**Hand-over after the visit to the salvage contractor**

Their own engineering team builds and runs its vehicles. They want a 25 hp electro-hydraulic remotely operated vehicle with two arms, to search, film and rig wrecks down to 7,000 m. They will build two a year.

**What it must do**
- Each arm holds 45 kg at full stretch and reaches at least 1.3 m from its mounting.
- The jaws grip the standard 19 mm handles on subsea tools.
- It makes 1 knot in any horizontal direction.
- The pilot needs a clear picture in black, silty water, and a scanning sonar.
- At working depth it floats 10 to 30 kg light.
- If power or signal fails, the arms keep hold of their load.

**What it must fit**
- The ship's umbilical is 17.3 mm, steel-armoured, with three 3,000 V cores, earth, a pilot pair and optical fibres. It also lifts the vehicle.
- The docking head on the crane catches under a flange 170 mm across on the lifting line.
- The handling bay takes 3.1 m long, 2.7 m wide and 2.5 m high, arms folded, cable termination included.
- The crane is cleared for 2,300 kg in air. Allow three times the weight for a heaving deck.
- Deck temperatures run from -5 to 45 °C. It stays wet with sea water for weeks.

**Money and shop**
- They aim at about €900,000 a vehicle in parts and labour, without ship's gear.
- Their shop does general machining and fabrication. Two vehicles a year won't pay for costly moulds or press tools, and there are two fitters.
- The spares locker at sea is small, so they want few different spares.

**Design reasoning**

**What may hold air at 70 MPa**

Seven thousand metres is about 70 MPa, and that settles the layout before anything else. A flat lid over a 248 x 188 mm box would carry 0.248 x 0.188 x 70 MPa = 3.3 MN. So I keep air out of everything I can. Junction boxes, valve covers and the main motor are filled with oil, and spring-loaded pistons hold that oil 0.27 to 0.55 bar above the sea. The boxes can then be plain milled 6061 with clear 20 mm acrylic lids.

One compensator feeds a box and three valve covers: 4.7 + 3 x 2.2 L, less 1 L of valves, so 10.3 L. Depth squeezes oil by about 4% and cooling from 45 °C takes about 3%, together 0.72 L. The 140 mm piston, filled to 50 mm of its stroke, holds 0.77 L. On rounded oil data, 0.05 L to spare isn't shown to be enough. The full 78 mm stroke holds 1.2 L, so a higher fill must be worked out.

The multiplexer, gyro and power supply can't live in oil, so they share one dry bottle, 200 mm bore and 800 long. At its 25 mm wall the hoop stress is 2 x 70 x 125²/(125² - 100²) = 389 MPa, an equivalent stress of 337. That rules out 6061, which yields near 276. Titanium would do, but the price aim rules it out. 7075-T6 yields at 500 and is turned from thick tube. It needs hard anodising and its own zinc anode.

**Weight, foam and frame**

Foam rated for this depth weighs 600 kg/m³, so it lifts only about 430 kg per cubic metre. Each kilogram of wet weight costs 600/430 = 1.4 kg of foam. A steel frame would pay that penalty on nearly three times the metal, so the frame is aluminium. I use one channel, 75 x 50 x 6, sawn and welded with laser-cut plate. It needs no tooling, and one section serves rails, posts, beams and masts.

About 1.5 m³ of foam sits on top, with motor and bottle low on the deck, so the vehicle rights itself. The foam is bonded from cured blocks and machined. A 5 mm ASA skin is glued on: a vacuum-formed crown, which needs one simple tool, and bent sheet below. Six M16 rods tie the float down.

**Hanging it from its cable**

The design lift is 2,300 kg x 9.81 x 3 = 68 kN. I could lift the frame at four corners, but slings would foul the float and leave the docking head nothing to catch. Instead an 80 mm stainless post passes through the float over the centre of mass. The cable's armour is potted in a socket on a collar that carries the 170 mm docking flange. A 40 mm pin in double shear sees 68,000/(2 x 1,257) = 27 MPa.

Below, a second pin hangs two 20 mm plates, 190 deep at mid-span, between the top rails. Each takes 34 kN x 1.228 m/4 = 10.4 kN m. With both holes deducted that is about 98 MPa, in metal clear of the welds.

The core leaves the collar, runs aft in a guard hose and loops down behind the tail to the termination box. From there 3,000 V goes to the motor and a transformer, and the fibres go to the bottle.

**One pump, six thrusters**

The 25 hp motor gives 102 N m at 1,750 rpm. A 28 cm³ pump at 207 bar asks 28 x 20.7/6.28 = 92 N m and delivers about 46 L/min after leakage. Each thruster is a 16 cm³ motor driving a 300 mm propeller directly. At 1,400 rpm it drinks 22 L/min, so two can run flat out, not six.

That decides the arrangement. Four angled thrusters sharing the same power would give 4 x 0.63 x 0.71 = 1.8 units of push, against 2 from a pair pointing the right way. So I fit a pair each for surge, sway and heave. All six are alike except for the hand of the propeller. Ducts are sintered nylon and propellers investment cast, neither of which needs a costly mould. Bearings run in oil shared with the reservoir, so the shaft seals never see the depth.

**Arms that hold 45 kg**

The links are 600, 450 and 340 mm to the grip. The elbow stops 30° short of straight, so the true reach from the slew pin is 1,475 mm. With the arm's own weight, full stretch asks about 940 N m at the shoulder, 470 at the elbow and 175 at wrist pitch.

A vane actuator the size of the one I use for forearm roll gives 275 N m after friction. It would have to grow more than three times for the shoulder. A 50 mm cylinder on a 66 mm crank is smaller and cheaper. Its leverage drops to 29.4 mm at one end of travel, so I check there:

- Shoulder, pushing: 40.6 kN x 29.4 mm = 1,190 N m.
- Elbow, pulling: 30.5 kN x 29.4 mm = 900 N m.
- Wrist pitch, 32 mm bore, pulling: 12.5 kN x 20 mm = 250 N m.

Slew uses the same cylinder and fights only current and tilt. That makes six identical large cylinders per vehicle. Their 20 mm pins see 40.6 kN/(2 x 314) = 65 MPa, and the composite bushes 40.6 kN/(20 x 28) = 73 MPa.

Roll must carry the load offset by a bent wrist, about 150 N m, against 275 after friction. A 63 cm³ motor spins the jaw endlessly, with 207 N m before losses. Oil crosses to the jaw through ring grooves, since hoses would wind up. The 40 mm jaw piston pulls 15.9 kN, which leaves about 3.5 kN at each finger after friction. The V notches shut on 17 mm, so a 19 mm handle can't rattle.

Arm links are milled 6061. Pins, spindle and roll shaft are 316. The fingers and jaw piston are 17-4PH, because every grip is a stall.

**Seeing through silt**

Lamps beside the camera would light up the silt in front of it. I put four lamps 850 and 1,130 mm out on a fixed boom, with the main camera near the middle. The bay's width allows this without folding joints. Two flood lamps stand on the prongs and the sonar just ahead of a slot in the nose. A third camera pans and tilts on self-locking worm actuators. It needs about 6 N m of their 30.

**Building and servicing**

The frame is welded and painted first. Then come skids, shelf gear, lift post, power unit and bottle, surge thrusters, the arms, each built on the bench from its base out, the other thrusters, hoses, float and boom. The electronics rack draws out sideways with its cap. Cylinder pins slide in behind set screws and have a thread to draw them. The six wrist hoses cross the roll joint in a free bight.

**Where it stands against the brief**

- **Depth:** met by calculation, 337 MPa against 500 for the bottle's tube. At 65 mm thick the connector cap would see about 405 at its chassis threads, and 515 in proof, where it would yield. So both caps are 80 mm thick. That gives 405 x (65/80)² = 267, and 340 in proof, in plate that yields near 400. The proof test decides.
- **Power and supply:** 25 hp at 3,000 V is fitted. The voltage drop along the umbilical is still to be worked out, and needs its core size from the contractor.
- **Arm load:** met at both ends of travel on torque. A load test follows.
- **Reach:** met, 1,475 mm against 1,300.
- **Handles:** met, the V takes 17 to 30 mm.
- **Mass:** met on estimate, about 2,000 kg against the crane's 2,300.
- **Lift at three times the weight:** met by calculation for pins, plates and top rails. On a cautious sum each rail takes 34 kN, 158 mm from one post and 458 from the next, which gives 4.0 kN m. The bare channel's 22.4 cm³ would see 178 MPa, where welded 6061 yields near 110. So a 100 x 20 strap is welded along its outside from post to post. Together they have 48.6 cm³ and see 82 MPa. The potted socket, posts, floor beams and welds have no sum yet, and need one before release. A proof load follows.
- **Bay:** met. About 2.7 m long over prongs and hose loop, 2.39 wide over the lamps, 2.21 high over the bend limiter, in a bay of 3.1 x 2.7 x 2.5.
- **Docking flange and umbilical:** met. The flange is 170 mm across, the socket's 20 mm throat passes the 17.3 mm cable, and one penetrator takes all its conductors and three fibres.
- **Picture and sonar:** both are fitted. The picture is to be tested in silt.
- **Weeks in sea water:** to be tested. Paint, anodising and eleven zinc anodes guard the aluminium.
- **Tooling and labour:** no costly mould. Hours are not costed.
- **1 knot:** to be tested. Sideways drag is about ½ x 1,030 x 3.3 x 1.2 x 0.51² = 530 N without the cable. I expect some 1.15 kN per thruster. The cable adds about 2.8 N a metre, so a pair's spare 1.8 kN drags only some 600 m of it. How the ship moves the rest must be settled first.
- **Trim:** to be tested. I estimate 15 kg light at depth, but 6 kg heavy at the surface and 6° bow down with the arms out. The four leads weigh 18 kg each. At 20 kg, the rail straps and thick bottle caps would leave it only 8 kg light. Lead is set in water.
- **Holding on failure:** met for the arm cylinders, by check valves. Roll and jaw have them too, but leakage past their vane and swivel seals is to be tested. Wrist spin's motor can creep and let a load turn until it hangs below the wrist, but a shut jaw keeps hold of it while its oil stays under pressure. Even at a friction of 0.1 its two fingers hold 2 x 3,500 x 0.1 = 700 N, against 45 x 9.81 = 441 N. The model has no accumulator behind the jaw yet, and needs one if the seals leak.
- **Temperature:** to be tested. The worked compensator needs its higher fill, and the motor's own oil volume is still to be added up.
- **Spares:** served by common thrusters and cylinders.
- **Cost:** not costed. The aluminium bottle, single channel section and repeated units serve it.

Three weaknesses stay open: full thrust is not available on all axes together, a load can turn at the wrist when power fails, and going astern the surge jets strike the gear on the shelf. The contractor hasn't yet said whether the first two will do. If not, the first takes more than 25 hp and the second a brake on wrist spin. The third costs thrust, so the 1 knot must be tried astern too, and the thrusters or shelf gear moved if it falls short.

design.py (build123d, millimetres) builds the pieces and their assembly, and ends with product, the parts list, where each made piece names the folder of its shop programs. Part 1 of 5:

FILE: design.py
"""A 25 hp electro-hydraulic search and salvage vehicle for 7,000 m.

x is to port, -y is ahead, z is up. Heights are measured from the underside of the skids.
"""

import math
from collections import defaultdict
from functools import cache

from build123d import *


# ---------------------------------------------------------------- sizes

# Frame of 75 x 50 x 6 channel
WEB, LEG, WALL = 75, 50, 6
PLATE, HEAVY = 10, 20
HALF_W, HALF_L, FRAME_H = 620, 785, 900
INNER = HALF_W - LEG
SKID_H, SKID_W, SKID_SINK, SKID_BOLTS = 25, 56, 24, (-680, -230, 230, 680)
GAUGE = 28  # line of the holes in a channel's leg
DECK_Z = SKID_H + WEB + PLATE
TOP_Z = FRAME_H - WEB
POST_H = TOP_Z - SKID_H - WEB
MID_POST = 308
FLOOR_BEAMS = ((-HALF_L, 1), (-600, -1), (-25, 1), (245, 1), (HALF_L, -1))  # web, and the way the legs point
GUSSETS, SNIPE = (WALL, 0), 6  # in the bottom rails, from the webs of the two beams under the arms; their cut corners
SHELF_Z, SHELF_Y = 530, MID_POST + WEB / 2
TOP_BEAM = 702
PRONG_X, PRONG_TIP = 395, -1630
NOSE_SLANT = 30
NOSE_RAIL = (HALF_W - PRONG_X) / math.sin(math.radians(NOSE_SLANT))
POST_Y = -150  # the lift post stands over the centre of mass
LIFT_GAP, LIFT_DEPTH, LIFT_PIN_Z, KEEPER_Z = 82, 190, 825, 755
STRAP_W, STRAP_Z = 100, 845  # width and middle; the top rail's web stands 5 above it for the weld
PAD_X, PAD_Y = 330, 350  # inner corner of the four hanger plates
BOOM_Y, BOOM_Z, BOOM_L, BOOM_D, BOOM_WALL, HORN_X = -1400, 1160, 2340, 50, 4, 300
HORN_HOLES = ((0, -20), (0, 20))
LUG_W, LUG_H, LUG_EYE = 150, 175, 60

# Float, from its own underside
FLOAT_W, FLOAT_H, TAIL, NOSE, SEAM, SKIN = 640, 800, 790, -1180, 370, 5
TAPER_FROM, TAPER, TAPER_R, EDGE_R, DRAFT = -640, 120, 400, 80, 0.055
CHIN, BROW, BROW_TOP = (20, 120), (-1120, 590, 500), (-900, 100)  # places and radii
TAIL_RUN, TAIL_DROP, TAIL_KNEE, TAIL_R = 210, 255, 300, 150
SLOT_W, SLOT_BACK, SLOT_R, RECESS_W, LINER_R = 170, -830, 20, 390, 15
NOTCHES = ((-495, 190, 190, 110), (346, 110, 30, 45))  # middle, length, height
GLUE_LINE = 0.1
WELL_Y, WELL_D = 440, 320
MAST_X, MAST_Y, MAST_H, MAST_CLAMP, MAST_HOLE = 120, TOP_BEAM - LEG / 2, 840, 810, 96  # they hold beacon and flasher over the crown
FOAM_DENSITY = 0.6e-3  # syntactic foam, g/mm3
ROD_X, ROD_ALONG, ROD_HOLE = 435, 325, 25
NOSE_ROD = (HALF_W - ROD_ALONG * math.sin(math.radians(NOSE_SLANT)) - GAUGE * math.cos(math.radians(NOSE_SLANT)),
            -HALF_L - ROD_ALONG * math.cos(math.radians(NOSE_SLANT)) + GAUGE * math.sin(math.radians(NOSE_SLANT)))
RODS = {"nose": (NOSE_ROD, 535, 50), "middle": ((ROD_X, POST_Y), 735, 84), "tail": ((ROD_X, TOP_BEAM - GAUGE), 595, 50)}  # place, seat, pocket
POST_D, POST_FOOT, POST_TOP, TOP_PIN_Z, LIFT_PIN_D, LIFT_HOLE, LIFT_THREAD = 80, 720, 1800, 1750, 40, 40.3, 28

# Thrusters
PROP_R, DUCT_R, DUCT_L, FOOT_R, FOOT_Z = 150, 169, 150, 200, 20
FOOT_HOLES = [(a * 50, b * 40) for a in (-1, 1) for b in (-1, 1)]
MOTOR_HOLES = [(43 * math.cos(math.radians(a)), 43 * math.sin(math.radians(a))) for a in range(45, 360, 90)]
PROP_PITCH, PROP_Z, HUB_R, HUB_L = 260, -15, 32, 54
BLADE = ((24, 13, 15), (50, 34, 11), (85, 58, 8), (120, 66, 5.5), (138, 52, 4), (147, 27, 3))  # radius, half width, thickness
SURGE_X, SURGE_Y, HEAVE_Z = 425, 590, 760
PAD_ROOT, PAD_WING = 120, 390  # half widths of a heave thruster's pad, under its beam and along it
SWAY, FIRST_DRAIN = ((-520, -520), (235, 560)), "fore sway"  # the case drains run in one line, which starts at a plug

# Power unit, bottle, valve packs, boxes and compensators
MOTOR_D, MOTOR_L, HPU_Y, HPU_FOOT, HPU_SADDLES, BELL_L, BELL_WALL = 260, 480, 150, 155, (-420, -70), 130, 26
BELL_HOLES = [(107.5 * math.cos(math.radians(a)), 107.5 * math.sin(math.radians(a))) for a in range(45, 360, 90)]
PUMP_HOLES = ((-73, 0), (73, 0))  # SAE J744 B, two bolts
BOTTLE_D, BOTTLE_LAND, BOTTLE_BORE, BOTTLE_L, BOTTLE_Y, BOTTLE_FOOT, BOTTLE_SADDLES = 250, 256, 200, 800, -130, 150, (-300, 300)
SADDLE_HOLES = (-70, 70)
CAP_T, CAP_PLUG, LEAD_BORE = 45, 35, 11
BOTTLE_X = -15  # the tube's middle
CAP_HOLES, JACK_HOLES = ([(113 * math.cos(math.radians(a)), 113 * math.sin(math.radians(a))) for a in angles] for angles in (range(0, 360, 60), (90, 270)))
CAP_SOCKETS = [(80 * math.cos(math.radians(a)), 80 * math.sin(math.radians(a))) for a in range(18, 360, 36)]
CAP_VENTS, CAP_ANODE = ((-70, 0), (70, 0)), (0, 60)
CHASSIS_L, CHASSIS_W, CHASSIS_T, CHASSIS_DROP, CHASSIS_FLANGE, CHASSIS_HOLES = 700, 110, 4, 35, 50, (-30, 30)
MODULES = {"Fuse block": (70, 40, 30), "Multiplexer": (307, 90, 45), "Lamp relay": (385, 50, 35), "Power supply": (485, 130, 60), "Gyro compass": (615, 100, 70),
           "Distribution block": (175, 130, -22)}  # middle, length, height; the last hangs under the chassis
FAN, FAN_T, FAN_Y, FAN_HOLES = 60, 25, 55, [(a * 25, b * 25) for a in (-1, 1) for b in (-1, 1)]
CHASSIS_EARTH, CHASSIS_PROBE, PACK_PROBE, PROBE_PLUG = (32, 35), (32, -35), (-160, 20), (21, -2)
CONTROLLER_CPU, DRIVER_CPU, DRIVER_PROPS = (-15, 8), (-20, 13), [(-68, -20), (0, -20), (68, -20), (-68, 20)]
CONTROLLER_X, CONTROLLER_SIZE, DRIVER_SIZE, DRIVER_Y, BOARD_T, STANDOFF = 175, (160, 100), (300, 50), 21, 1.6, 10
DRIVER_PLUG, COIL_PLUGS = (120, 14), [(x, -18.5) for x in range(-119, 120, 34)]
CORE, CORE_PITCH = 1.5, 2.5  # single cores of 0.34 mm2, on JST XH plugs
CONTROLLER_PLUGS = {"supply": (55, 38), "multiplexer": (62, 0), "pan": (-45, -40), "tilt": (-5, -40), "lamps": (45, -40)}
SOCKET_D, SOCKET_PITCH = 15.875, 1.411  # 5/8-18 UNF bulkhead connector
PACK_L, PACK_W, PACK_H, COVER_H = 380, 140, 80, 76
VALVE_Y, STATIONS, WORK_PORTS, GALLERIES = -25, range(-140, 141, 40), (31, 63), ((-12, 47), (-25, 14))
CAVITY, GALLERY = ((18.5, 21), (17, 39), (16, 53), (15, 66)), 14  # diameter and depth of each step: a valve's seals pass the ports above them untouched
BLEED = (160, 30, 55)
COVER_HOLES = [(x, y) for x in (-172, 0, 172) for y in (-62, 62)]
COVER_SOCKET, COVER_OIL, REBATE = (120, 20), ((-120, 20), (-60, 20)), 5.5
SHELF_PACK = (110, 20)
BOX_L, BOX_W, BOX_H, BOX_WALL, LID_T, LID_LIP, LID_HOLE, LID_FLANGE = 280, 220, 120, 16, 20, 6, 11, 1.5
LID_HOLES = [(x, y) for x in (-120, 0, 120) for y in (-104, 104)] + [(-134, 0), (134, 0)]
BOX_FEET, BOX_FLOOR_HOLES = ((-90, 0), (90, 0)), ((-108, 20), (108, 20))
BOX_EARTH, BOX_PROBE, SPLICE_TRAY, LID_BLEED = (-108, -60), (108, -30), (10, -50), (100, -70)
BOX_SOCKETS = [(x, z) for z in (88, 46) for x in (-90, -30, 30, 90)]
SHELF_BOXES, NOSE_BOX = ((-240, 185), (-240, -185)), (235, -965)
COMP_BORE, TANK_BORE, COMP_H, COMP_BASE, COMP_STROKE, COMP_PISTON, COMP_FLOOR = 140, 200, 249, 40, 78, 56, 21
COMP_FEET, COMP_PORT_Z, COMP_PORTS = ((-45, 0), (45, 0)), 22, {COMP_BORE: (-18, 18), TANK_BORE: (-54, -18, -90, 18)}
COMP_SERVICE = {"Low oil switch": (0, 0), "Fill coupling": (-22, 42), "Oil relief valve": (22, 42)}  # in the base, through the shelf
SUCTION = 27, 19  # thread and bore of the reservoir's second port, which the pump draws from
COMPS, TANK = ((-480, -190, 0), (-480, 0, 90), (-480, 190, 180)), (450, 175, -90)  # x, y, turn
FILTERS, FILTER_FEET = ((510, -40, 0), (500, -262, 90)), ((0, -30), (0, 30))
LEADS, LEAD_HOLES, LEAD_H = ((-440, 655), (440, 655), (0, 710), (440, 400)), ((-80, 0), (80, 0)), 45
DECK_ANODES, PAD_ANODE = ((-250, -360), (520, -400), (-500, 528), (500, 528), (-380, 528), (380, 528)), (530, 420)
SENSOR_X, PAN_Y, PAN_HOLES = 220, -790, ((-16, -16), (16, -16), (16, 16), (-16, 16))
ANGLE_LEG, ANGLE_W, ANGLE_T, ANGLE_HOLE, PAN_DROP, ACTUATOR_L = 110, 80, 6, 70, 120, 110

# Lamps, cameras and their clamps
LAMP_X, PRONG_LAMP_Y, MAIN_CAMERA_X, SMALL_CAMERA_X = (-1130, -850, 850, 1130), -1470, -135, 210
SONAR_Y, SONAR_TOP, SONAR_POST_H, SONAR_CLAMPS = -1228, 1470, 290, (190, 265)
LAMP_D, INSTRUMENT_D, CAMERA_D = 64, 90, 150
COLLAR_FOOT = {BOOM_D: 37, LAMP_D: 44, INSTRUMENT_D: 72, CAMERA_D: 92}  # bore: middle to foot
FOOT_SCREWS = {LAMP_D: (-20, 20), INSTRUMENT_D: (0,), CAMERA_D: (-20, 20)}
MOUNT_L, MOUNT_W, MOUNT_SCREWS = 114, 56, (-45, 45)  # the plate between a boom clamp and its instrument's
SLIT, EAR = 5, 16

# Arms: X ahead along each link, Y along its pins
ARM_X, ARM_Y = 400, -880
FORK, LINK_W, HUB, EYE_W = 104, 100, 40, 28
SHOULDER, UPPER_ARM, ELBOW_TO_ROLL, FOREARM, WRIST_TO_SPIN, SPIN_TO_GRIP = (120, -40), 600, 150, 300, 180, 160
LEVER, ANCHOR = 66, (300, 48)
WRIST_LEVER, WRIST_ANCHOR, WRIST_FORK = 44, (220, 32), 72
SHOULDER_RANGE, ELBOW_RANGE = (-35, 85), (30, 150)
SHOULDER_EYE = (SHOULDER[0] + LEVER * math.sin(math.radians(sum(SHOULDER_RANGE) / 2)), SHOULDER[1] - LEVER * math.cos(math.radians(sum(SHOULDER_RANGE) / 2)))
BASE_HOLES = [(x, y) for x in (-165, -315) for y in (-35, 115)]  # 4 x M16 on a 150 square
STACK_SCREWS, STACK_SINK = ((-300, 5), (-215, -35)), 15  # they hold the base together before it is bolted down
PIN_D, WRIST_PIN_D, PIN_THREAD, BUSH_SEAT, WRIST_SEAT, SLEEVE, SLEEVE_SPIGOT = 30, 22, 26, 34, 25, (28, 18), 4
COUNTERBORE, PASSAGE, OIL_HOLE, FEED_HOLE, RINSE_HOLE = 11, 5, 4, 3, 7
SPINE_SCREWS, SPINE_DOWELS, SPINE_DOWEL, SPINE_FLANK, TROUGH_FLOOR = (-70, -40, 40, 70), (-98, 98), 20, 23, 6
PRESS, PORT_FLAT, SPANNER_HOLE = 0.04, 1.3, 4  # a dowel's hole is reamed so much under; a banjo seals on a flat so deep
LOCK_AT, WRIST_LOCK_AT = 32, 22  # the set screw that holds a cylinder's pin, from the middle of the fork
ROD_SEAL, WIPER, ROTARY_SEAL = (4, 6.3), (4, 4), (3.75, 3.2)  # depth and width of their grooves; ISO 5597, 6195 and 7425
CHAMBER_D, CHAMBER, VANE_HUB, VANE_T, FIXED_T, ROLL_PORT = 80, (70, 114), 56, 14, 24, 19
VANE_SCREWS, VANE_SHANK, SEAL_SLOT, SEAL_OFFSET, TENON = ((-3, -11), (-3, 11)), 9, 2.5, 6, (28, 13)  # tenon: length, and its foot from the axis
ROLL_D, ROLL_SEAT, ROLL_BUSHES, ROLL_NOSE, NOSE_THREAD, DISC_D, DISC_T, LEAD_IN = 50, 55, (20, 25), 18, 19, 68, 8, 1
ROLL_WALL, THRUST_WASHER, SPOT_FACE = (33.5, 40.5), (28, 1.5), 28.5  # the wall that takes the shaft's thrust, between two washers
ROLL_FACE, ROLL_CORNER, CORNERS_FROM, SOCKET_DEEP, CROSS_SCREW, CROSS_HOLE, CROSS_SINK = 124, 8, 65, 48, 25, 10.2, 17
ROLL_HOLES = [(a * 37, b * 37) for a in (-1, 1) for b in (-1, 1)]
WRIST_D, WRIST_FLANGE, WRIST_MOTOR_HOLES = 104, (42, 56), ((-22, 0), (22, 0))
WRIST_DOWELS, WRIST_DOWEL, WRIST_DOWEL_L, WRIST_DOWEL_DEEP = ((0, -25), (0, 25)), 8, 20, 12  # they take the spin motor's torque into the fork
WRIST_HOLES = [(a * 15, b * 42) for a in (-1, 1) for b in (-1, 1)]
WRIST_PORTS = ((68, 90), (82, 112), (135, 66), (151, 128))  # along the wrist, degrees from its top: on the inboard side, clear of the prong
JAW_D, JAW_FACE, JAW_PIVOT, JAW_GAP, JAW_SWING, FINGER_L = 100, 228, (284, 26), 41, 28, 108
SPINDLE_HEX, HEX_DEEP, PLUG_DEEP, CROSS_PIN, CROSS_WAY, FINGER_PIN, FINGER_BORE, FINGER_BUSH = 17, 20, 35, 16, 19, 12, 14, 15
JAW_BORE, JAW_ROD, TONGUE, SLIDER, PRONG_W, HANDLE_MIN = 40, 25, 12, (22, 20), 16, 17  # the notches shut on 17, under the 19 of an ISO 13628-8 handle
JAW_HOLES = [(a * u, b * v) for u, v in ((37, 9), (9, 40)) for a in (-1, 1) for b in (-1, 1)]
JAW_THROW = JAW_PIVOT[1] * math.tan(math.radians(JAW_SWING / 2))
BIG = dict(bore=50, outer=64, rod=25, pin=20, seat=23, eye=22, wide=EYE_W, neck=30, floor=40, piston=28, stroke=115, gland=20, closed=243, thread=54, stud=18, lever=LEVER,
           guide=(28, 10), cup=ROD_SEAL, seal=(5.5, 4.2))
SMALL = dict(bore=32, outer=46, rod=16, pin=16, seat=18, eye=16, wide=20, neck=22, floor=30, piston=28, stroke=79, gland=16, closed=181, thread=36, stud=12, lever=WRIST_LEVER,
             guide=(18, 8), cup=(3, 4.5), seal=(3.75, 3.2))
BAR = 207  # the pump's pressure
GASKET, SQUEEZED = 2, 1.6  # flat rubber and 2 mm cord, and the room that they are given
INBOARD = {"port": -1, "starboard": 1}  # the side that the hoses run on
POSES = {"port": dict(slew=-6, shoulder=84, elbow=92, pitch=0), "starboard": dict(slew=6, shoulder=80, elbow=125, pitch=55)}

# Cargo
PLAQUE_W, PLAQUE_H, PLAQUE_T, BAIL_D, BAIL_TOP, BAIL_DROP, BAIL_SPREAD, BAIL_EYE = 420, 635, 10, 20, 100, 185, 38, 36
MEDAL_D, MEDAL_DROP = 130, 300
ARM_GRIP = FORK + 2 * HEAVY
GRIP_Z = (DECK_Z + ARM_GRIP / 2 + SHOULDER[1] + UPPER_ARM * math.sin(math.radians(POSES["port"]["shoulder"]))
          + (ELBOW_TO_ROLL + FOREARM + WRIST_TO_SPIN + SPIN_TO_GRIP) * math.sin(math.radians(POSES["port"]["shoulder"] - POSES["port"]["elbow"])))
HANG = BAIL_DROP + PLAQUE_H - GRIP_Z

PITCH = {3: 0.5, 4: 0.7, 5: 0.8, 6: 1, 8: 1.25, 10: 1.5, 12: 1.75, 16: 2}
CLEAR = {3: 3.4, 4: 4.5, 5: 5.5, 6: 6.6, 8: 9, 10: 11, 12: 13.5, 16: 17.5}

# ---------------------------------------------------------------- features

X, Y, Z = Vector(1, 0, 0), Vector(0, 1, 0), Vector(0, 0, 1)
UP, DOWN = (Align.CENTER, Align.CENTER, Align.MIN), (Align.CENTER, Align.CENTER, Align.MAX)
MIDDLE = ((0, 0),)


def at(origin=(0, 0, 0), z=Z, x=None):
    """A place, given by its origin and the ways its z and x point."""
    z = Vector(z)
    return Plane(origin, x_dir=x if x is not None else Y if abs(z.normalized().X) > 0.9 else X - z * (z.X / z.dot(z)), z_dir=z).location


def polar(radius, degrees):
    return radius * math.cos(math.radians(degrees)), radius * math.sin(math.radians(degrees))


def corners(size, margin):
    return [(a * (size[0] / 2 - margin), b * (size[1] / 2 - margin)) for a in (-1, 1) for b in (-1, 1)]


def drill(face, spots, d, depth, tip=None):
    """Holes that go down from a face; tip is the angle of the drill's point, where that stays in the piece."""
    with Locations(*[face * Pos(u, v) for u, v in spots]):
        Cylinder(d / 2, depth, align=DOWN, mode=Mode.SUBTRACT)
        if tip:
            with Locations(at((0, 0, -depth), -Z)):
                Cone(d / 2, 0, d / 2 / math.tan(math.radians(tip / 2)), align=UP, mode=Mode.SUBTRACT)


def tap(face, spots, d, depth, pitch=None):
    """Blind threads, with the core hole two pitches deeper."""
    pitch = pitch or PITCH[d]
    drill(face, spots, d, depth)
    drill(face, spots, d - pitch, depth + 2 * pitch)


def boss(face, spots, d, height):
    with Locations(*[face * Pos(u, v) for u, v in spots]):
        Cylinder(d / 2, height, align=UP)


def block(x, y, z, mode=Mode.ADD):
    """A box between three pairs of limits."""
    with Locations((min(x), min(y), min(z))):
        Box(abs(x[1] - x[0]), abs(y[1] - y[0]), abs(z[1] - z[0]), align=Align.MIN, mode=mode)


def hexagon(across, z, height, mode=Mode.ADD):
    with BuildSketch(Plane.XY.offset(z)) as sketch:
        RegularPolygon(across / 2, 6, major_radius=False)
    extrude(sketch.sketch, height, mode=mode)


def outline(points, plane=Plane.XY):
    """A polygon; a third number rounds that corner."""
    flat = [p[:2] for p in points]
    if sum(a[0] * b[1] - b[0] * a[1] for a, b in zip(flat, flat[1:] + flat[:1])) < 0:
        flat.reverse()
    with BuildSketch(plane) as sketch:
        Polygon(*flat, align=None)
        for u, v, radius in (p for p in points if len(p) > 2):
            fillet(sketch.vertices().sort_by_distance((u, v, 0))[0], radius)
    return sketch.sketch


def wrapped(circles, plane=Plane.XY):
    """The outline that a band takes round circles (u, v, radius), given anticlockwise. A negative radius is a hollow."""
    def normal(a, b):
        return math.atan2(b[1] - a[1], b[0] - a[0]) - math.acos((a[2] - b[2]) / math.dist(a[:2], b[:2]))

    def on(c, angle):
        return c[0] + c[2] * math.cos(angle), c[1] + c[2] * math.sin(angle)

    with BuildSketch(plane) as sketch:
        with BuildLine():
            for before, here, after in zip(circles[-1:] + circles[:-1], circles, circles[1:] + circles[:1]):
                first, last = normal(before, here), normal(here, after)
                if here[2]:
                    sweep = (last - first) % math.tau if here[2] > 0 else -((first - last) % math.tau)
                    ThreePointArc(on(here, first), on(here, first + sweep / 2), on(here, last))
                Line(on(here, last), on(after, last))
        make_face()
    return sketch.sketch


def chamfered(profile):
    """A half section (radius, z); a third number chamfers that corner."""
    points = []
    for before, here, after in zip(profile[-1:] + profile[:-1], profile, profile[1:] + profile[:1]):
        for other in (before, after) if len(here) > 2 else ():
            share = here[2] / math.dist(here[:2], other[:2])
            points.append((here[0] + (other[0] - here[0]) * share, here[1] + (other[1] - here[1]) * share))
        if len(here) == 2:
            points.append(here)
    return points


def spin(profile):
    revolve(outline(chamfered(profile), Plane.XZ), Axis.Z)


def groove(radius, floor, start, end):
    """Four points of a half section: a groove from start to end."""
    return [(radius, start), (floor, start), (floor, end), (radius, end)]


def turned(profile):
    with BuildPart() as part:
        spin(profile)
    return part.part


def mirrored(shape):
    with BuildPart() as part:
        add(mirror(shape, Plane.YZ, mode=Mode.PRIVATE))
    return part.part


# ---------------------------------------------------------------- frame


def channel(length):
    """Channel along X about its middle, the web on z = 0 and the legs up."""
    block((-length / 2, length / 2), (-WEB / 2, WEB / 2), (0, LEG))
    block((-length / 2, length / 2), (WALL - WEB / 2, WEB / 2 - WALL), (WALL, LEG), Mode.SUBTRACT)


def leg_face(side):
    return at((0, side * WEB / 2, GAUGE), side * Y)


def plain_channel(length):
    with BuildPart() as part:
        channel(length)
    return part.part


def make_bottom_rail():
    with BuildPart() as part:
        channel(2 * HALF_L)
        drill(leg_face(1), [(x, 0) for x in SKID_BOLTS], CLEAR[10], WALL)
    return part.part


def make_top_rail():
    return plain_channel(2 * HALF_L)


def make_cross_beam():
    return plain_channel(2 * INNER)


def make_post():
    return plain_channel(POST_H)


def make_nose_beam():
    with BuildPart() as part:
        channel(2 * (PRONG_X - LEG))
        drill(at(z=-Z), shifted([(-HORN_X, 0), (HORN_X, 0)], HORN_HOLES), CLEAR[10], WALL)
    return part.part


def make_shelf_beam():
    with BuildPart() as part:
        channel(2 * INNER)
        drill(at(z=-Z), [(SENSOR_X + u, 0) for u in FOOT_SCREWS[LAMP_D]], CLEAR[8], WALL)
    return part.part


def make_rear_beam():
    with BuildPart() as part:
        channel(2 * INNER)
        drill(leg_face(1), [(-ROD_X, 0), (ROD_X, 0)], CLEAR[16], WALL)
    return part.part


def make_prong():
    length = -PRONG_TIP - TOP_BEAM
    with BuildPart() as part:
        channel(length)
        # The lamp's screw passes one leg and its key the other
        drill(leg_face(1), [(length / 2 + PRONG_TIP - PRONG_LAMP_Y, 0)], CLEAR[8], WEB)
    return part.part


def make_nose_rail():
    """Mitred between the end of a top rail and the web of a prong."""
    slant = math.tan(math.radians(NOSE_SLANT))
    with BuildPart() as part:
        with Locations((NOSE_RAIL / 2, 0, 0)):
            add(plain_channel(NOSE_RAIL))
        extrude(outline([(0, 0), (NOSE_RAIL, 0), (NOSE_RAIL - LEG / slant, LEG), (LEG * slant, LEG)], Plane.XZ), WEB, both=True, mode=Mode.INTERSECT)
        drill(leg_face(1), [(ROD_ALONG, 0)], CLEAR[16], WEB)
    return part.part


def make_sonar_post():
    with BuildPart() as part:
        channel(SONAR_POST_H)
        drill(at(z=-Z), [(h - SONAR_POST_H / 2, 0) for h in SONAR_CLAMPS], CLEAR[8], WALL)
    return part.part


def make_mast():
    with BuildPart() as part:
        channel(MAST_H)
        drill(at(z=-Z), [(MAST_CLAMP - MAST_H / 2, v) for v in FOOT_SCREWS[LAMP_D]], CLEAR[8], WALL)
    return part.part


def make_skid():
    with BuildPart() as part:
        extrude(outline([(-HALF_L, SKID_H), (SKID_H - HALF_L, 0), (HALF_L - SKID_H, 0), (HALF_L, SKID_H)], Plane.XZ), SKID_W / 2, both=True)
        with Locations(*[at((x, 0, 0), -Z) for x in SKID_BOLTS]):
            CounterSinkHole(CLEAR[10] / 2, SKID_SINK / 2, counter_sink_angle=90)
    return part.part


def shifted(middles, spots):
    """A pattern of holes at each (x, y) or (x, y, turn)."""
    return [tuple((Pos(x, y) * Rot(0, 0, sum(turn)) * Pos(u, v)).position)[:2] for x, y, *turn in middles for u, v in spots]


def windows(spots, thickness, radius=25):
    """Openings (x, y, length, width) that let water, hoses and cables through a plate."""
    with BuildSketch() as sketch:
        for x, y, length, width in spots:
            with Locations((x, y)):
                RectangleRounded(length, width, radius)
    extrude(sketch.sketch, thickness, mode=Mode.SUBTRACT)


PLATE_TOP = at((0, 0, PLATE))


def make_deck():
    with BuildPart() as part:
        Box(2 * INNER, 2 * HALF_L, PLATE, align=UP)
        # The heave thrusters blow, and the altimeter looks, through the first two
        windows([(0, -445, 330, 300), (-80, 470, 460, 340), (20, -692, 460, 70), (300, -400, 220, 180), (0, -150, 480, 220), (-450, -150, 160, 220), (450, -150, 160, 220),
                 (-245, 135, 250, 200), (250, 135, 520, 200)], PLATE)
        drill(PLATE_TOP, shifted([(-ARM_X, ARM_Y), (ARM_X, ARM_Y)], [(v, -u) for u, v in BASE_HOLES]), CLEAR[16], PLATE)
        drill(PLATE_TOP, shifted(SWAY, [(v, u) for u, v in FOOT_HOLES]), CLEAR[10], PLATE)
        saddles = [(x, HPU_Y) for x in HPU_SADDLES] + [(BOTTLE_X + x, BOTTLE_Y) for x in BOTTLE_SADDLES]
        drill(PLATE_TOP, shifted(saddles, [(0, v) for v in SADDLE_HOLES]), CLEAR[10], PLATE)
        drill(PLATE_TOP, shifted(LEADS, LEAD_HOLES) + list(DECK_ANODES), 10, PLATE)
    return part.part


def make_shelf():
    with BuildPart() as part:
        Box(2 * INNER, 2 * SHELF_Y, PLATE, align=UP)
        windows([(115, 205, 340, 170), (115, -185, 340, 200)], PLATE, 40)
        drill(PLATE_TOP, shifted(COMPS + (TANK,), COMP_SERVICE.values()), 34, PLATE)
        drill(PLATE_TOP, shifted([SHELF_PACK], [(v, u) for u, v in FOOT_HOLES]), CLEAR[10], PLATE)
        drill(PLATE_TOP, shifted(SHELF_BOXES, BOX_FEET) + shifted(COMPS + (TANK,), COMP_FEET) + shifted(FILTERS, FILTER_FEET), CLEAR[8], PLATE)
    return part.part


def make_nose_deck():
    with BuildPart() as part:
        block((5 - RECESS_W, RECESS_W - 5), (NOSE, SLOT_BACK - 10), (0, PLATE))
        windows([(0, -990, 130, 160)], PLATE)
        drill(PLATE_TOP, shifted([NOSE_BOX, (-NOSE_BOX[0], NOSE_BOX[1])], BOX_FEET), CLEAR[8], PLATE)
    return part.part


def make_hanger_plate():  # carries a surge thruster or an arm's valve pack
    with BuildPart() as part:
        extrude(outline([(HALF_W, PAD_Y), (HALF_W, TOP_BEAM), (PAD_X, TOP_BEAM), (PAD_X, 510, 30), (490, PAD_Y, 30)]), PLATE)
        drill(PLATE_TOP, shifted([(SURGE_X, SURGE_Y)], FOOT_HOLES), CLEAR[10], PLATE)
        drill(PLATE_TOP, [PAD_ANODE], 10, PLATE)
    return part.part


def make_thruster_pad():
    """Its wings close the beam's channel to a box, which floods from both ends, and so bear the thrust's twist."""
    low, top = TOP_Z - HEAVE_Z, FRAME_H - HEAVE_Z
    half = [(70, -65, 15), (PAD_ROOT, low, 40), (PAD_WING, low), (PAD_WING, top)]
    with BuildPart() as part:
        extrude(outline(half + [(-p[0], *p[1:]) for p in reversed(half)]), TOP_BEAM - LEG - WELL_Y - FOOT_R)
        drill(at(z=-Z), FOOT_HOLES, CLEAR[10], HEAVY)
    return part.part


def make_pan_pad():
    with BuildPart() as part:
        block((-60, 60), (SLOT_BACK - 50 - PAN_Y, -TOP_BEAM + 30 - PAN_Y), (0, PLATE))
        drill(PLATE_TOP, PAN_HOLES, CLEAR[6], PLATE)
    return part.part


def make_lift_beam():
    """A fish-bellied plate about the lift pin; its ends reach into the top rails."""
    top, low, tongue = FRAME_H - LIFT_PIN_Z, TOP_Z - LIFT_PIN_Z, HALF_W - WALL
    half = [(90, top - LIFT_DEPTH, 60), (540, low, 60), (INNER, low), (INNER, low + WALL + 0.5), (tongue, low + WALL + 0.5),
            (tongue, top - WALL - 0.5), (INNER, top - WALL - 0.5), (INNER, top)]
    with BuildPart() as part:
        extrude(outline(half + [(-p[0], *p[1:]) for p in reversed(half)]), HEAVY)
        drill(at(z=-Z), MIDDLE, LIFT_HOLE, HEAVY)
        drill(at((0, 0, HEAVY)), [(0, KEEPER_Z - LIFT_PIN_Z)], CLEAR[16], HEAVY)
    return part.part


def make_rail_gusset():
    """Leads a floor beam's shear past the rail's legs into its web."""
    half, deep = WEB / 2 - WALL - 0.5, LEG - WALL
    with BuildPart() as part:
        extrude(outline([(0, SNIPE - half), (SNIPE, -half), (deep, -half), (deep, half), (SNIPE, half), (0, half - SNIPE)]), PLATE)
    return part.part


def make_rail_strap():
    """Doubles a top rail's web from post to post, where the lift beams load it."""
    with BuildPart() as part:
        Box(2 * SHELF_Y, STRAP_W, HEAVY, align=UP)
    return part.part


def make_rod_pad():
    with BuildPart() as part:
        Box(100, LIFT_GAP, PLATE, align=UP)
        Hole(CLEAR[16] / 2)
    return part.part


def make_lashing_lug():
    """A strap's hook lies in the bottom of its eye, close over the weld. The stern is lashed round its corner posts."""
    with BuildPart() as part:
        extrude(outline([(-LUG_W / 2, 0), (LUG_W / 2, 0), (LUG_W / 2, LUG_H, 30), (-LUG_W / 2, LUG_H, 30)]), HEAVY)
        drill(at((0, 0, HEAVY)), [(0, LUG_EYE)], LUG_EYE, HEAVY)
    return part.part


def pinch(bore, ring):
    """Slits a collar in the XY plane through its ear at +Y, and gives it an M6 pinch screw."""
    screw = bore / 2 + ring + 5
    block((-SLIT / 2, SLIT / 2), (0, screw + 20), (0, HEAVY), Mode.SUBTRACT)
    drill(at((0, 0, HEAVY)), MIDDLE, bore + 0.2, HEAVY)
    drill(at((EAR, screw, HEAVY / 2), X), MIDDLE, CLEAR[6], EAR)
    drill(at((-EAR, screw, HEAVY / 2), -X), MIDDLE, 6, EAR)


def pinch_screw(bore, ring):
    return at((EAR, bore / 2 + ring + 5, HEAVY / 2), X)


def ear(bore, ring):
    extrude(outline([(-EAR, 0), (EAR, 0), (EAR, bore / 2 + ring + 14, 3), (-EAR, bore / 2 + ring + 14, 3)]), HEAVY)


def make_boom_horn():
    """Reaches from the nose beam to the boom, and clamps it."""
    back, low = NOSE - BOOM_Y, TOP_Z - BOOM_Z
    with BuildPart() as part:
        extrude(wrapped([(0, 0, 37), (back - 75, low + 20, 20), (back, low, 0), (back, low + WEB, 0)]), HEAVY)
        ear(BOOM_D, 12)
        pinch(BOOM_D, 12)
        tap(at((back, low + WEB / 2, HEAVY / 2), X, Z), HORN_HOLES, 10, 23)
    return part.part


def make_boom():
    with BuildPart() as part:
        with BuildSketch(Plane.YZ):
            Circle(BOOM_D / 2)
            Circle(BOOM_D / 2 - BOOM_WALL, mode=Mode.SUBTRACT)
        extrude(amount=BOOM_L / 2, both=True)
    return part.part


def collar(bore):
    """A slit clamp with M8 threads in its foot."""
    foot, ring, screws = COLLAR_FOOT[bore], 9, FOOT_SCREWS[bore]
    half, sole = max(screws[-1] + 6, 12), at((0, -foot, HEAVY / 2), -Y)
    with BuildPart() as part:
        extrude(wrapped([(0, 0, bore / 2 + ring), (-half, 3 - foot, 3), (half, 3 - foot, 3)]), HEAVY)
        ear(bore, ring)
        pinch(bore, ring)
        tap(sole, [(u, 0) for u in screws], 8, 12)
    return part.part


def make_boom_clamp():
    """A slit clamp with a flange for the mount plate."""
    foot, ring = COLLAR_FOOT[BOOM_D], 9
    with BuildPart() as part:
        extrude(wrapped([(0, 0, BOOM_D / 2 + ring), (-24, -foot, 0), (24, -foot, 0)]), HEAVY)
        extrude(outline([(-MOUNT_L / 2, -foot), (MOUNT_L / 2, -foot), (MOUNT_L / 2, PLATE - foot, 3), (-MOUNT_L / 2, PLATE - foot, 3)]), HEAVY)
        ear(BOOM_D, ring)
        pinch(BOOM_D, ring)
        drill(at((0, -foot, HEAVY / 2), -Y), [(u, 0) for u in MOUNT_SCREWS], CLEAR[8], PLATE)
    return part.part


def make_mount_plate():
    with BuildPart() as part:
        extrude(rounded(MOUNT_L, MOUNT_W, 8), PLATE)
        drill(PLATE_TOP, [(u, 0) for u in MOUNT_SCREWS], 8, PLATE)
        drill(PLATE_TOP, [(0, v) for v in FOOT_SCREWS[LAMP_D]], CLEAR[8], PLATE)
    return part.part


def make_lamp_clamp():
    return collar(LAMP_D)


def make_instrument_clamp():
    return collar(INSTRUMENT_D)


def make_camera_clamp():
    return collar(CAMERA_D)


def saddle(bore, foot):
    with BuildPart() as part:
        extrude(wrapped([(0, 0, bore / 2 + 16), (-95, 5 - foot, 5), (95, 5 - foot, 5)]), HEAVY)
        ear(bore, 16)
        pinch(bore, 16)
        tap(at((0, -foot, HEAVY / 2), -Y), [(u, 0) for u in SADDLE_HOLES], 10, 24)
    return part.part


def make_motor_saddle():
    return saddle(MOTOR_D, HPU_FOOT)


def make_bottle_saddle():
    return saddle(BOTTLE_D, BOTTLE_FOOT)


def bent(length, width, thickness, flanges):
    """Sheet along X from 0, on z = 0, with a flange turned up at the start or at both ends; the inner radius is 1.5 thicknesses."""
    t, r = thickness, 1.5 * thickness
    start = [(t, t, r), (t, flanges[0]), (0, flanges[0]), (0, 0, r + t)]
    end = [(length, 0, r + t), (length, flanges[1]), (length - t, flanges[1]), (length - t, t, r)] if len(flanges) > 1 else [(length, 0), (length, t)]
    extrude(outline(start + end, Plane.XZ), width / 2, both=True)


def camera_angle(drop):
    with BuildPart() as part:
        bent(ANGLE_LEG, ANGLE_W, ANGLE_T, [ANGLE_LEG + drop])
        for face in (at((ANGLE_HOLE, 0, 0), -Z), at((0, 0, ANGLE_HOLE + drop), -X)):
            drill(face, PAN_HOLES, CLEAR[6], ANGLE_T)
            drill(face, MIDDLE, CLEAR[8], ANGLE_T)
    return part.part


def make_camera_angle():
    return camera_angle(0)


def make_pan_angle():
    """Long enough for the camera's tail to pass under the fore thruster."""
    return camera_angle(PAN_DROP)


# ---------------------------------------------------------------- float: a yellow skin, glued on a core of syntactic foam


def shrunk(points, inset):
    """A rounded polygon, given anticlockwise, with its sides moved in."""
    moved = []
    for before, here, after in zip(points[-1:] + points[:-1], points, points[1:] + points[:1]):
        a, b = (Vector(p[1] - q[1], q[0] - p[0]).normalized() for p, q in ((before, here), (here, after)))
        corner = Vector(*here[:2]) + (a + b) * inset / (1 + a.dot(b))
        moved.append((corner.X, corner.Y, *[radius - inset for radius in here[2:]]))
    return moved


CROWN_FOOT = SEAM - 40
SIDE_VIEW = [(NOSE - DRAFT * 40, CROWN_FOOT), (TAIL + DRAFT * 40, CROWN_FOOT), (TAIL - DRAFT * (FLOAT_H - TAIL_DROP - SEAM), FLOAT_H - TAIL_DROP, TAIL_KNEE),
             (TAIL - TAIL_RUN, FLOAT_H, TAIL_R), (BROW_TOP[0], FLOAT_H, BROW_TOP[1]), BROW, (NOSE + DRAFT * CHIN[0], SEAM + CHIN[0], CHIN[1])]
SKIRT = [(RECESS_W, NOSE), (FLOAT_W - TAPER, NOSE, EDGE_R), (FLOAT_W, TAPER_FROM, TAPER_R), (FLOAT_W, TAIL, EDGE_R), (0, TAIL)]
LINER = [(RECESS_W + SKIN, NOSE + SKIN), (RECESS_W + SKIN, SLOT_BACK + SKIN, LINER_R), (-RECESS_W - SKIN, SLOT_BACK + SKIN, LINER_R), (-RECESS_W - SKIN, NOSE + SKIN)]
WELLS, POST_HOLE, MASTS = ((0, -WELL_Y), (0, WELL_Y)), POST_D + 6, ((-MAST_X, MAST_Y), (MAST_X, MAST_Y))
ROD_POCKETS = [(side * x, y, seat, pocket) for (x, y), seat, pocket in RODS.values() for side in (1, -1)]


@cache
def crown_body(inset, low=SEAM):
    """The float above its seam, with its faces moved in."""
    def leaning(points, way, mode):
        extrude(outline(points, Plane.XY.offset(SEAM)).moved(Pos(-50 * way)), FLOAT_H, dir=way, mode=mode)

    def round_off(near, radius):
        """Fillets the sharp edge that runs on from there."""
        fillet(half.edges().sort_by_distance(near)[0], radius)

    with BuildPart() as half:
        extrude(outline(shrunk(SIDE_VIEW, inset), Plane.YZ), FLOAT_W + 50)
        bow = NOSE - (TAPER_FROM - NOSE) / 4
        plan = [(-100, bow), (FLOAT_W - 1.25 * TAPER, bow), SKIRT[2], (FLOAT_W, TAIL + 100), (-100, TAIL + 100)]
        leaning(shrunk(plan, inset), Vector(-DRAFT, 0, 1), Mode.INTERSECT)
        split(bisect_by=Plane.XY.offset(low))
        round_off((FLOAT_W, 0, FLOAT_H), EDGE_R - inset)
        slot = [(-100, bow), (SLOT_W, bow), (SLOT_W, SLOT_BACK, 2 * SLOT_R), (-100, SLOT_BACK)]
        leaning(shrunk(slot, -inset), Vector(DRAFT, DRAFT, 1), Mode.SUBTRACT)
        round_off((SLOT_W / 2, SLOT_BACK, FLOAT_H), SLOT_R - inset)
    with BuildPart() as part:
        add([half.part, mirrored(half.part)])
    return part.part


def float_openings():
    top = at((0, 0, FLOAT_H))
    for x, y, seat, pocket in ROD_POCKETS:
        drill(top, [(x, y)], pocket, FLOAT_H - seat)
    drill(top, WELLS, WELL_D, FLOAT_H)
    drill(top, [(0, POST_Y)], POST_HOLE, FLOAT_H)
    drill(top, MASTS, MAST_HOLE, FLOAT_H)


def notches(side=1):
    for y, length, height, depth in NOTCHES:
        with BuildSketch(Plane.YZ.offset(side * FLOAT_W - depth)) as sketch:
            with Locations((y, 0)):
                RectangleRounded(length, 2 * height, 12)
        extrude(sketch.sketch, 2 * depth, mode=Mode.SUBTRACT)


def make_float_crown():
    with BuildPart() as part:
        add(crown_body(0))
        add(crown_body(SKIN, SEAM - 20), mode=Mode.SUBTRACT)
        float_openings()
    return part.part


def band(path, plane):
    """A strip of skin along the left of a rounded line."""
    closed = [*path, (path[0][0] + path[-1][0] - path[1][0], path[0][1] + path[-1][1] - path[1][1])]
    inside = shrunk(closed, SKIN)[1:-2]
    ends = [Vector(*p[:2]) + Vector(a[1] - b[1], b[0] - a[0]).normalized() * SKIN for p, a, b in ((path[0], *path[:2]), (path[-1], *path[-2:]))]
    return outline([*path, (ends[1].X, ends[1].Y), *reversed(inside), (ends[0].X, ends[0].Y)], plane)


@cache
def make_port_skirt():
    with BuildPart() as part:
        extrude(band(SKIRT, Plane.XY), SEAM - GLUE_LINE)
        notches()
    return part.part


def make_starboard_skirt():
    return mirrored(make_port_skirt())


def make_recess_liner():
    with BuildPart() as part:
        extrude(band(LINER, Plane.XY), SEAM - GLUE_LINE)
    return part.part


def make_recess_roof():
    with BuildPart() as part:
        extrude(outline([(SLOT_W, NOSE), (RECESS_W, NOSE), (RECESS_W, SLOT_BACK, LINER_R - SKIN), (SLOT_W, SLOT_BACK)]), SKIN)
    return part.part


@cache
def make_float_core():
    """Its maker bonds it from cured, pressure-tested blocks and machines it to shape. Slings through the two wells lift it."""
    with BuildPart() as part:
        with Locations((0, 0, 0.45)):
            add(crown_body(SKIN + 0.5, SEAM - 0.45))
        side = SKIRT[1:-1]
        extrude(outline(shrunk(side + [(-x, *rest) for x, *rest in reversed(side)], SKIN + GLUE_LINE)), SEAM)
        float_openings()
        drill(at((0, 0, FLOAT_H)), [pocket[:2] for pocket in ROD_POCKETS], ROD_HOLE, FLOAT_H)
        for way in (1, -1):
            notches(way)
        block((-RECESS_W - SKIN, RECESS_W + SKIN), (NOSE, SLOT_BACK + SKIN + 1), (0, SEAM), Mode.SUBTRACT)
    return part.part


def washer(outer, bore, thickness):
    with BuildPart() as part:
        Cylinder(outer / 2, thickness, align=UP)
        Hole(bore / 2)
    return part.part


def make_float_washer():
    return washer(80, CLEAR[16], 6)


def make_rod_washer():
    return washer(48, CLEAR[16], 6)


# ---------------------------------------------------------------- lift point

LIFT_GRIP = LIFT_GAP + 2 * HEAVY
COLLAR_Z, COLLAR_H, CORE_EXIT, CORE_FLOOR, SOCKET_THREAD = FRAME_H + FLOAT_H + 5, 200, 158, 145, 64
SOCKET_LOCK, TOMMY_HOLE = at((0, -50, COLLAR_H - 13), -Y), 10
LIFT_PIN = [(0, -LIFT_GRIP), (LIFT_PIN_D / 2, -LIFT_GRIP, 1.5), (LIFT_PIN_D / 2, 0), (26, 0), (26, 8, 1), (0, 8)]
LATCH_COLLAR = [(POST_D / 2 + 0.15, 0, 1), (LIFT_GRIP / 2, 0, 1), (LIFT_GRIP / 2, 100), (85, 100, 1), (85, 112), (50, 140), (50, COLLAR_H, 1),
                (SOCKET_THREAD / 2, COLLAR_H), (SOCKET_THREAD / 2, COLLAR_H - 24), (32.3, COLLAR_H - 24), (32.3, COLLAR_H - 29), (30, COLLAR_H - 29),
                (30, CORE_FLOOR), (0, CORE_FLOOR), (0, POST_TOP - COLLAR_Z + 1), (POST_D / 2 + 0.15, POST_TOP - COLLAR_Z + 1)]
ARMOUR_SOCKET = [(24, -22), (SOCKET_THREAD / 2, -22, 1.5), (SOCKET_THREAD / 2, -4), (30, -4), (30, 0), (42, 0), (42, 80, 2), (25, 80), (25, 110, 1), (10, 110), (10, 70)]


def make_lift_post():
    with BuildPart() as part:
        Cylinder(POST_D / 2, POST_TOP - POST_FOOT, align=UP)
        side = at((0, -POST_D / 2, -POST_FOOT), -Y)
        drill(side, [(0, LIFT_PIN_Z), (0, TOP_PIN_Z)], LIFT_HOLE, POST_D)
        drill(side, [(0, KEEPER_Z)], CLEAR[16], POST_D)
    return part.part


def make_lift_pin():
    with BuildPart() as part:
        spin(LIFT_PIN)
        tap(at((0, 0, -LIFT_GRIP), -Z), MIDDLE, 16, LIFT_THREAD)
    return part.part


def make_latch_collar():
    with BuildPart() as part:
        spin(LATCH_COLLAR)
        drill(at((0, -LIFT_GRIP / 2, TOP_PIN_Z - COLLAR_Z), -Y), MIDDLE, LIFT_HOLE, LIFT_GRIP)
        drill(at((0, 50, CORE_EXIT), Y), MIDDLE, 18, 30)
        drill(SOCKET_LOCK, MIDDLE, 8, 25)
    return part.part


def make_armour_socket():
    with BuildPart() as part:
        spin(ARMOUR_SOCKET)
        for side in (-1, 1):
            drill(at((side * 42, 0, 50), side * X), MIDDLE, TOMMY_HOLE, 12, tip=118)
    return part.part


def make_bend_limiter():
    return turned([(25, 0), (42, 0), (42, 30), (15, 220), (9, 220), (9, 30), (25, 30)])


# ---------------------------------------------------------------- thrusters: axis Z, motor above, foot at +X

SEAL_SEAT, SEAL_FACE, SEAT_LOW, SEAT_HIGH, HOUSING_TOP = 22, 32, 52, 95, 125
HUB_LOW, HUB_HIGH = PROP_Z - HUB_L / 2, PROP_Z + HUB_L / 2
THRUSTER_HOUSING = [(14, 15), (33.9, 15, 3), (33.9, DUCT_L / 2), (52, DUCT_L / 2, 1), (52, HOUSING_TOP, 1), (25.99, HOUSING_TOP, 1), (25.99, SEAT_LOW), (22.5, SEAT_LOW),
                    (22.5, SEAL_FACE), (20, SEAL_FACE, 1), (20, SEAL_SEAT), (14, SEAL_SEAT)]
THRUSTER_SHAFT = [(0, -68), (8, -68, 1.5), (8, HUB_LOW), (6.5, HUB_LOW), (6.5, HUB_LOW + 4), (9.99, HUB_LOW + 4, 0.5), (9.99, HUB_HIGH), (12.5, HUB_HIGH, 1),
                  (12.5, SEAT_LOW + 15), (16, SEAT_LOW + 15), (16, SEAT_HIGH), (12.5, SEAT_HIGH), (12.5, SEAT_HIGH + 15, 0.5), (0, SEAT_HIGH + 15)]
KEY_L, KEY_W, KEY_FLOOR, KEY_TOP, DRIVE_HEX, DRIVE_DEEP = 36, 6, 6.5, 12.8, 14, 18
INSERTS = {8: (11, 15), 10: (13, 19)}  # thread: outside, length
MOTOR_NIPPLES = [at((30, y, 135), X) for y in (-11, 11)]
DRAIN_PORTS = [at((-10, side * 23, 135), side * Y) for side in (-1, 1)]


def make_duct():
    bore, half = PROP_R + 2, DUCT_L / 2
    with BuildPart() as part:
        # A section that works both ways
        revolve(outline([(bore, -38, 90), (161, -half, 3), (DUCT_R, -half, 3), (DUCT_R, half, 3), (161, half, 3), (bore, 20, 90)], Plane.XZ), Axis.Z)
        boss(at((0, 0, 45)), MIDDLE, 108, half - 45)
        with BuildSketch(Plane.YZ) as vane:
            with Locations((0, 53)):
                SlotOverall(36, 11, rotation=90)
        for turn in (0, 90):
            extrude(vane.sketch.rotate(Axis.Z, turn), 164, both=True)
        extrude(outline([(FOOT_R, -66), (FOOT_R, 66), (150, 66), (164, 22), (164, -22), (150, -66)], Plane.XY.offset(FOOT_Z - 55)), 110)
        drill(at((0, 0, half)), MIDDLE, 68.4, half)
        drill(at((0, 0, half)), MOTOR_HOLES, INSERTS[8][0], INSERTS[8][1] + 4)
        drill(at((FOOT_R, 0, FOOT_Z), X), FOOT_HOLES, INSERTS[10][0], INSERTS[10][1] + 4)
    return part.part


def blade_section(radius, half, thickness):
    """Leading and trailing edge, back and face of a blade where it crosses a radius: six points."""
    rise, edge = PROP_PITCH / math.tau * math.atan(half / radius), 1
    return [(radius, y, z) for y, z in ((-half, -rise + edge), (0, thickness / 2), (half, rise + edge), (half, rise - edge), (0, -thickness / 2), (-half, -rise - edge))]


def blade():
    sections = [blade_section(*row) for row in BLADE]
    return Solid.make_loft([Wire([Edge.make_three_point_arc(*p[:3]), Edge.make_line(p[2], p[3]), Edge.make_three_point_arc(*p[3:]), Edge.make_line(p[5], p[0])]) for p in sections])


@cache
def make_right_propeller():
    with BuildPart() as part:
        Cylinder(HUB_R, HUB_L)
        with PolarLocations(0, 3):
            add(blade())
        Hole(10)
        block((-KEY_W / 2, KEY_W / 2), (0, KEY_TOP), (-HUB_L, HUB_L), Mode.SUBTRACT)
    return part.part


def make_left_propeller():
    return mirrored(make_right_propeller())


def make_thruster_housing():
    with BuildPart() as part:
        spin(THRUSTER_HOUSING)
        drill(at((0, 0, HOUSING_TOP)), MOTOR_HOLES, CLEAR[8], HOUSING_TOP - DUCT_L / 2)
    return part.part


def key_outline():
    with BuildSketch(Plane(at((0, KEY_FLOOR, PROP_Z), Y))) as sketch:
        SlotOverall(KEY_L, KEY_W, rotation=90)
    return sketch.sketch


def make_thruster_shaft():
    with BuildPart() as part:
        spin(THRUSTER_SHAFT)
        extrude(key_outline(), KEY_W, mode=Mode.SUBTRACT)
        hexagon(DRIVE_HEX, SEAT_HIGH + 15, -DRIVE_DEEP, Mode.SUBTRACT)
        drill(at((0, 0, SEAT_HIGH + 15)), MIDDLE, DRIVE_HEX, DRIVE_DEEP + 3)
    return part.part


def make_propeller_key():
    with BuildPart() as part:
        extrude(key_outline(), KEY_W)
    return part.part


def nipples(places, d, length=24):
    """Hose ends that belong to a bought unit."""
    for place in places:
        boss(place * Pos(0, 0, -4), MIDDLE, d, length + 4)


def make_thruster_motor():
    """Its nose is open: the oil in its case fills the housing too, at the reservoir's pressure."""
    with BuildPart() as part:
        spin([(22, -14.7), (25.96, -14.7, 0.5), *groove(25.96, 24.4, -7.4, -4.6), (25.96, 0), (52, 0), (52, 14, 1), (35, 14), (35, 112, 3), (0, 112), (0, 30), (9.05, 30), (9.05, -8), (22, -8)])
        block((-36, 30), (-23, 23), (105, 150))
        drill(at((0, 0, 14)), MOTOR_HOLES, CLEAR[8], 14)
        nipples(MOTOR_NIPPLES, 18)
        for port in DRAIN_PORTS:
            drill(port, MIDDLE, 12, 12)
    return part.part


def make_thruster_motor_shaft():
    with BuildPart() as part:
        boss(at((0, 0, -14.5)), MIDDLE, 18, 44.4)
        hexagon(DRIVE_HEX - 0.06, -14.5, 1 - DRIVE_DEEP)
    return part.part

# ---------------------------------------------------------------- power unit: axis Z, from the motor's face

BELL_HOUSING = [(90.03, SQUEEZED, 0.3), (92.8, SQUEEZED), (92.8, 0), (125, 0, 1), (125, 18, 1), (92, 18), (92, BELL_L, 1), (53.8, BELL_L), (53.8, BELL_L - SQUEEZED),
                (50.83, BELL_L - SQUEEZED, 0.3), (50.83, BELL_L - BELL_WALL), (78, BELL_L - BELL_WALL), (78, 5), (90.03, 5)]  # the motor maker's flange, and SAE B
MOTOR_SHAFT, PUMP_SHAFT = (38, 80, 10, 22), (22.22, 41.2, 6.35, 13.9)  # diameter, length, key, top of the key; DIN 748 and SAE J744 22-1
BELL_PLUGS = [at((0, side * 92, BELL_L / 2), side * Y) for side in (-1, 1)]
MOTOR_SOCKETS = [at((x, 0, -MOTOR_L), -Z) for x in (-60, 60)]
PUMP_PORTS, PUMP_DRAIN = [at((x, 0, 200)) for x in (-32, 32)], at((0, 65, 60), Y)


def make_bell_housing():
    with BuildPart() as part:
        spin(BELL_HOUSING)
        drill(at((0, 0, 18)), BELL_HOLES, CLEAR[12], 18)
        tap(at((0, 0, BELL_L)), PUMP_HOLES, 12, 19)
        # The motor's compensated oil fills it; it is bled above and drained below
        for plug in BELL_PLUGS:
            drill(plug, MIDDLE, 12, 20)
    return part.part


def make_main_motor():
    r = MOTOR_D / 2
    ribs = [p for z in range(-370, -120, 25) for p in groove(r, r - 5, z, z + 10)]
    with BuildPart() as part:
        spin([(0, -MOTOR_L), (r, -MOTOR_L, 10), *ribs, (r, 0, 2), (90, 0), (90, 4, 0.5), (20.1, 4), (20.1, -50), (65.5, -50), (65.5, -400), (0, -400)])
        drill(at(), BELL_HOLES, 12, 25)
        nipples(MOTOR_SOCKETS, 26, 35)
    return part.part


def keyed_shaft(shaft, low, high, play=0, mode=Mode.ADD):
    d, _, key, top = shaft
    with Locations((0, 0, low)):
        Cylinder(d / 2, high - low, align=UP, mode=mode)
    block((-key / 2, key / 2), (0, top + play), (low, high), mode)


def make_main_rotor():
    with BuildPart() as part:
        spin([(0, -399.8), (65, -399.8), (65, -50.2), (20, -50.2), (20, 14), (0, 14)])
        keyed_shaft(MOTOR_SHAFT, 14, MOTOR_SHAFT[1])
    return part.part


def make_coupling():
    parting, end = MOTOR_SHAFT[1] + 4, BELL_L - 12
    with BuildPart() as part:
        spin([(0, 14), (33, 14, 1), (33, parting - 18), (40, parting - 18), (40, parting + 12), (33, parting + 12), (33, end, 1), (0, end)])
        keyed_shaft(MOTOR_SHAFT, 14, parting, 0.3, Mode.SUBTRACT)
        keyed_shaft(PUMP_SHAFT, parting, end, 0.3, Mode.SUBTRACT)
    return part.part


def make_pump():
    with BuildPart() as part:
        extrude(wrapped([(-73, 0, 15), (0, 0, 62), (73, 0, 15), (0, 0, 62)]), 14)
        boss(at((0, 0, -9)), MIDDLE, 101.6, 9)
        extrude(outline([(-58, -65, 25), (58, -65, 25), (58, 65, 25), (-58, 65, 25)], Plane.XY.offset(14)), 186)
        block((-25, 25), (60, 105), (110, 190))
        drill(at((0, 0, 14)), PUMP_HOLES, CLEAR[12], 14)
        drill(at((0, 0, -9), -Z), MIDDLE, 32.1, 80)
        nipples(PUMP_PORTS, 28, 35)
        nipples([PUMP_DRAIN], 18, 35)
    return part.part


def make_pump_shaft():
    with BuildPart() as part:
        boss(at((0, 0, -11.7)), MIDDLE, 32, 82.6)
        keyed_shaft(PUMP_SHAFT, -PUMP_SHAFT[1], -11.7)
    return part.part


FILTER_PORTS = [at((-45, y, z), -X) for z in (24, 62) for y in (-22, 22)]


def make_filter():
    with BuildPart() as part:
        extrude(outline([(-45, -48, 6), (45, -48, 25), (45, 48, 25), (-45, 48, 6)]), 86)
        spin([(0, 86), (39, 86), (39, 235, 10), (0, 235)])
        hexagon(30, 235, 12)
        drill(at(z=-Z), FILTER_FEET, 8, 18)
        nipples(FILTER_PORTS, 24)
    return part.part


# ---------------------------------------------------------------- valve packs, boxes and compensators


DRIVER_HOLES = corners(DRIVER_SIZE, 5) + DRIVER_PROPS
